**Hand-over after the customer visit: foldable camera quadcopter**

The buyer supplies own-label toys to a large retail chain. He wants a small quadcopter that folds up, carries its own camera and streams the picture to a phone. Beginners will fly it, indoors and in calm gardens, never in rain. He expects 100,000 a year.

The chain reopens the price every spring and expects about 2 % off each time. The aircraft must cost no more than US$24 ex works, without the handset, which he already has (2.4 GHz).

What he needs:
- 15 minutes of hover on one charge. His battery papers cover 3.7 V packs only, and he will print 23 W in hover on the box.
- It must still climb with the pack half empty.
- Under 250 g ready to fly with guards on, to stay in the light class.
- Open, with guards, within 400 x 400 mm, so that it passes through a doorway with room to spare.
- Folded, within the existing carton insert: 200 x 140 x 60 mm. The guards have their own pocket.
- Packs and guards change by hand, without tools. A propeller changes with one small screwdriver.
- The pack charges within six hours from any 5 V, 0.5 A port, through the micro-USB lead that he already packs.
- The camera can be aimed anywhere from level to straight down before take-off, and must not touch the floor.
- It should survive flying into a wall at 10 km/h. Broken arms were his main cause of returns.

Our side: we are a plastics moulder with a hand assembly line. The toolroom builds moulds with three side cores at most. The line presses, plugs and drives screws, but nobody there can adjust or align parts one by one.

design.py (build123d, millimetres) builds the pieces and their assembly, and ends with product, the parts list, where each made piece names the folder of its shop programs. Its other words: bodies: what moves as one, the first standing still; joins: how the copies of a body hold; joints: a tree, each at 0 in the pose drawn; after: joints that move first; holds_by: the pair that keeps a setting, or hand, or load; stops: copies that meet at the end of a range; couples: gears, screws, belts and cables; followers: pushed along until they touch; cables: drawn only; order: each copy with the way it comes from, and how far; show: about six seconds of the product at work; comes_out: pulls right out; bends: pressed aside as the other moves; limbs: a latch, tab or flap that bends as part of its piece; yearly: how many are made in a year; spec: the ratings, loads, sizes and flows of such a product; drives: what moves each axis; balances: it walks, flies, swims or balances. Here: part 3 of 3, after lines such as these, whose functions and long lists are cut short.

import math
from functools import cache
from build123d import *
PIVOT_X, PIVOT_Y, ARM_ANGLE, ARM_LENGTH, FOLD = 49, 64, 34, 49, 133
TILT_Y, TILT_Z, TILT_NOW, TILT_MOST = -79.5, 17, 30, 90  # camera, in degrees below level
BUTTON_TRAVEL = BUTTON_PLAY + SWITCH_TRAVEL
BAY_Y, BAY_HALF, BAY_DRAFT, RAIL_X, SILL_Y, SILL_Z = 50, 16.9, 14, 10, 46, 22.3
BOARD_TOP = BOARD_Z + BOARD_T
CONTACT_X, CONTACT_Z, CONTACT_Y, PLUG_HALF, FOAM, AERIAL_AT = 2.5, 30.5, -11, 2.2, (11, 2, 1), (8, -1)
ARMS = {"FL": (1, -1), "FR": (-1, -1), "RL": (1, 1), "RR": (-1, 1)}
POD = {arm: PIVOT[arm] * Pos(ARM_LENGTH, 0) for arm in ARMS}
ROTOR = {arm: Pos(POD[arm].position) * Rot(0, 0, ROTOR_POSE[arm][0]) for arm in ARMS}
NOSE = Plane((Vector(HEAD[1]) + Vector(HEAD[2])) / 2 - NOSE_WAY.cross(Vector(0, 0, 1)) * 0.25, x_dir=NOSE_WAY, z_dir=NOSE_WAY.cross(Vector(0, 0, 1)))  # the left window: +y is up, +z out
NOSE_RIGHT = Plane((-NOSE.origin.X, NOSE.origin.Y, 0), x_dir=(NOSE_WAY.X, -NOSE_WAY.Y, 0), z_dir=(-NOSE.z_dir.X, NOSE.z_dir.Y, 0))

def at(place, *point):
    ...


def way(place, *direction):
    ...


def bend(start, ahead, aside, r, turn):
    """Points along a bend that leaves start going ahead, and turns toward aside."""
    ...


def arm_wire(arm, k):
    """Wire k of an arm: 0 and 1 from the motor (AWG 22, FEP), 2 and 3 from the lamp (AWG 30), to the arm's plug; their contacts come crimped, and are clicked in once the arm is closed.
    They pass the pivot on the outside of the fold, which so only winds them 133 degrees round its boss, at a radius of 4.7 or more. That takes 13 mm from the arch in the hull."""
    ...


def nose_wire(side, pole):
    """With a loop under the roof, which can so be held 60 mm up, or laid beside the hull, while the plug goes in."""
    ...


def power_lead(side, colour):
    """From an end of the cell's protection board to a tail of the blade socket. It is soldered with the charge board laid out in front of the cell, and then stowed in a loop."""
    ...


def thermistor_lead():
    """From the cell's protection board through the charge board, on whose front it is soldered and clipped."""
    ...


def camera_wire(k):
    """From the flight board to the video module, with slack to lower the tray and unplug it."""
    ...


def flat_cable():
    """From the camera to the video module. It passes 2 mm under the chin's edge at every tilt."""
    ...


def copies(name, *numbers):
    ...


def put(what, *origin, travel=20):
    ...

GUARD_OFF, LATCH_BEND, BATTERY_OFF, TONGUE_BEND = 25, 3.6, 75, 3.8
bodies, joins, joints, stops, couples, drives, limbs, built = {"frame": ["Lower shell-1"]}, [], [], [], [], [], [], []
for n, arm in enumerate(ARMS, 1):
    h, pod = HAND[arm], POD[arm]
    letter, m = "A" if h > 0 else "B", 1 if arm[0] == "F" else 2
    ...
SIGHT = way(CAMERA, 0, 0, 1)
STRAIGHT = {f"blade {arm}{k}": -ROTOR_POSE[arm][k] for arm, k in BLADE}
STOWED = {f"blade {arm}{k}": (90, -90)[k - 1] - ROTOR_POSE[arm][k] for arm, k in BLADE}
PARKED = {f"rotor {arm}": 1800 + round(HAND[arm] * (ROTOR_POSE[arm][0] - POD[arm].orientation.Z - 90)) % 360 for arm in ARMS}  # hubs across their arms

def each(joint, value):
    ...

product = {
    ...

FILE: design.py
    # VBUS: 5 V, 0.5 A from any USB lead, into the pack's own socket. On the charge board U1 (TP4056) fills the cell to 4.2 V in under five hours, watches its thermistor (white lead) and lights D1.
    # VBAT: the cell, 3.7 V (4.2 full), 6.6 A in hover at 208 g and 12.5 A at most, by AWG 18 leads on the tails of the blade socket, and through the blade plug (15 A) into the flight board.
    #   Motors FL, FR, RL, RR: low-side MOSFETs Q1 to Q4 (5 A, 20 A in pulses) with flyback diodes, pins 1 and 2 of J2 to J5 (3 A), two AWG 22 wires through each arm.
    #   Each MOSFET stands on a 20 milliohm shunt that U2 reads every 0.1 ms (60 mV at 3 A, in steps of 0.04 A): it holds each motor to 3 A, at the start too, and cuts all four when one has been blocked for 0.3 s.
    #   Pod lamps: Q5, pins 3 and 4 of J2 to J5, two more wires through each arm. Nose lamps: Q5, J6. Wi-Fi video module: Q6, J7, 0.3 A; a flat cable joins it to the camera.
    # +3V0: regulator U1, 60 mA, for the processor U2, inertial sensor U3, barometer U4 and radio U5. The power button SW1 wakes U2.
    # There are no brakes or encoders; the emergency stop is a radio command, on which U2 cuts Q1 to Q4.
    "cables": [*(arm_wire(arm, k) for arm in ARMS for k in range(4)), *(nose_wire(side, pole) for side in (1, -1) for pole in (1, -1)), *(camera_wire(k) for k in range(3)), flat_cable(),
               power_lead(1, "red"), power_lead(-1, "black"), thermistor_lead(),
               {"d": 0.8, "finish": "black plastic", "through": [*(["frame", at(Pos(), *p), way(Pos(), *d)] for p, d in bend((*AERIAL_AT, BOARD_TOP), (0, 0, 1), (0, 1, 0), 3, 90)), ["frame", [RAIL_X - 0.9, 28, 23.5], [0, 1, 0]]]}],
    "order": [
        *built,
        {"group": "board", "steps": [put("Flight board-1"), put(["Power switch-1", "Power switch plunger-1"], 0, 0, -1), put("Barometer ring-1", 0, 0, -1), put("Barometer foam-1", 0, 0, -1),
                                     put(["Battery plug-1", "Camera socket-1", "Lamp socket-1", *copies("Arm socket", 1, 2, 3, 4)], 0, 0, 1)]},
        {"group": "left lamp", "steps": [put("Nose lens left-1"), put("Nose lamp-1", *way(NOSE.location, 0, 0, -1))]},
        {"group": "right lamp", "steps": [put("Nose lens right-1"), put("Nose lamp-2", *way(NOSE_RIGHT.location, 0, 0, -1))]},
        {"group": "roof", "steps": [put("Upper shell-1"), put(copies("Detent spring", 1, 2, 3, 4), 0, 0, -1), put("@left lamp", 0, 0, -1), put("@right lamp", 0, 0, -1)]},
        {"group": "head", "steps": [put("Camera front-1"), put("Camera module-1", *(-v for v in SIGHT)), put("Camera back-1", *(-v for v in SIGHT)), put(copies("Long screw", 9, 10), *(-v for v in SIGHT)),
                                    put("Friction ring-1", 1, 0, 0), put("Friction ring-2", -1, 0, 0)]},
        {"group": "video", "steps": [put("WiFi board-1"), put("Camera socket-2", 0, 0, 1)]},
        # The camera's lead hangs out of the closed hull, and is plugged in just before the tray goes on
        {"group": "camera", "steps": [put("Camera tray-1"), put("@video", 0, 0, 1), put(copies("Short screw", 13, 14), 0, 0, 1), put("@head", 0, 0, 1), put("Camera plug-2", 0, 0, 1)]},
        {"group": "charger", "steps": [put("Charge board-1"), put(["Battery socket-1", "Charge socket-1"], 0, -1, 0)]},
        {"group": "battery", "steps": [put("Battery base-1"), put("@charger", 0, 0, 1), put("Battery cell-1", 0, 0, 1), put("Battery lid-1", 0, 0, 1)]},
        put("Lower shell-1"), put("Power button-1", 0, 0, 1), put("@board", 0, 0, 1, travel=25), put(copies("Short screw", 9, 10, 11, 12), 0, 0, 1),
        *(put(f"@arm {arm}", 0, 0, 1, travel=35) for arm in ARMS),
        put(["Camera plug-1", "Lamp plug-1", *copies("Arm plug", 1, 2, 3, 4)], 0, 0, 1), put("@roof", 0, 0, 1, travel=30), put(copies("Hull screw", *range(1, 13)), 0, 0, -1, travel=30),
        put("@camera", 0, 0, -1), put(copies("Long screw", 11, 12), 0, 0, -1),
        *(put(f"@propeller {arm}", 0, 0, 1) for arm in ARMS), *(put(f"Hub screw-{n}", *way(ROTOR[arm], 1, 0, 0), travel=8) for n, arm in enumerate(ARMS, 1)),
        put("@battery", 0, 1, 0, travel=80), *(put(f"Guard-{n}", *way(POD[arm], 1, 0, 0)) for n, arm in enumerate(ARMS, 1))],
    "show": [{"move": {"button": BUTTON_TRAVEL, "tilt": -TILT_NOW}, "seconds": 0.3}, {"light": True, "seconds": 0.1},
             {"move": {"button": 0, **STRAIGHT, **each("rotor", 270)}, "seconds": 0.7},
             {"move": {"tilt": TILT_MOST - TILT_NOW, **PARKED}, "seconds": 2.2, "steady": True},
             {"move": {"tilt": -TILT_NOW, **STOWED, **{f"latch {arm}{k}": LATCH_BEND for arm in ARMS for k in (1, 2)}}, "seconds": 0.8},
             {"move": each("guard", GUARD_OFF), "seconds": 0.5}, {"move": each("fold", FOLD), "seconds": 1.6}],
    "spec": {"size": [393, 385, None], "grams": 200, "volts": 3.7, "watts": 23, "run_hours": 0.25},
}
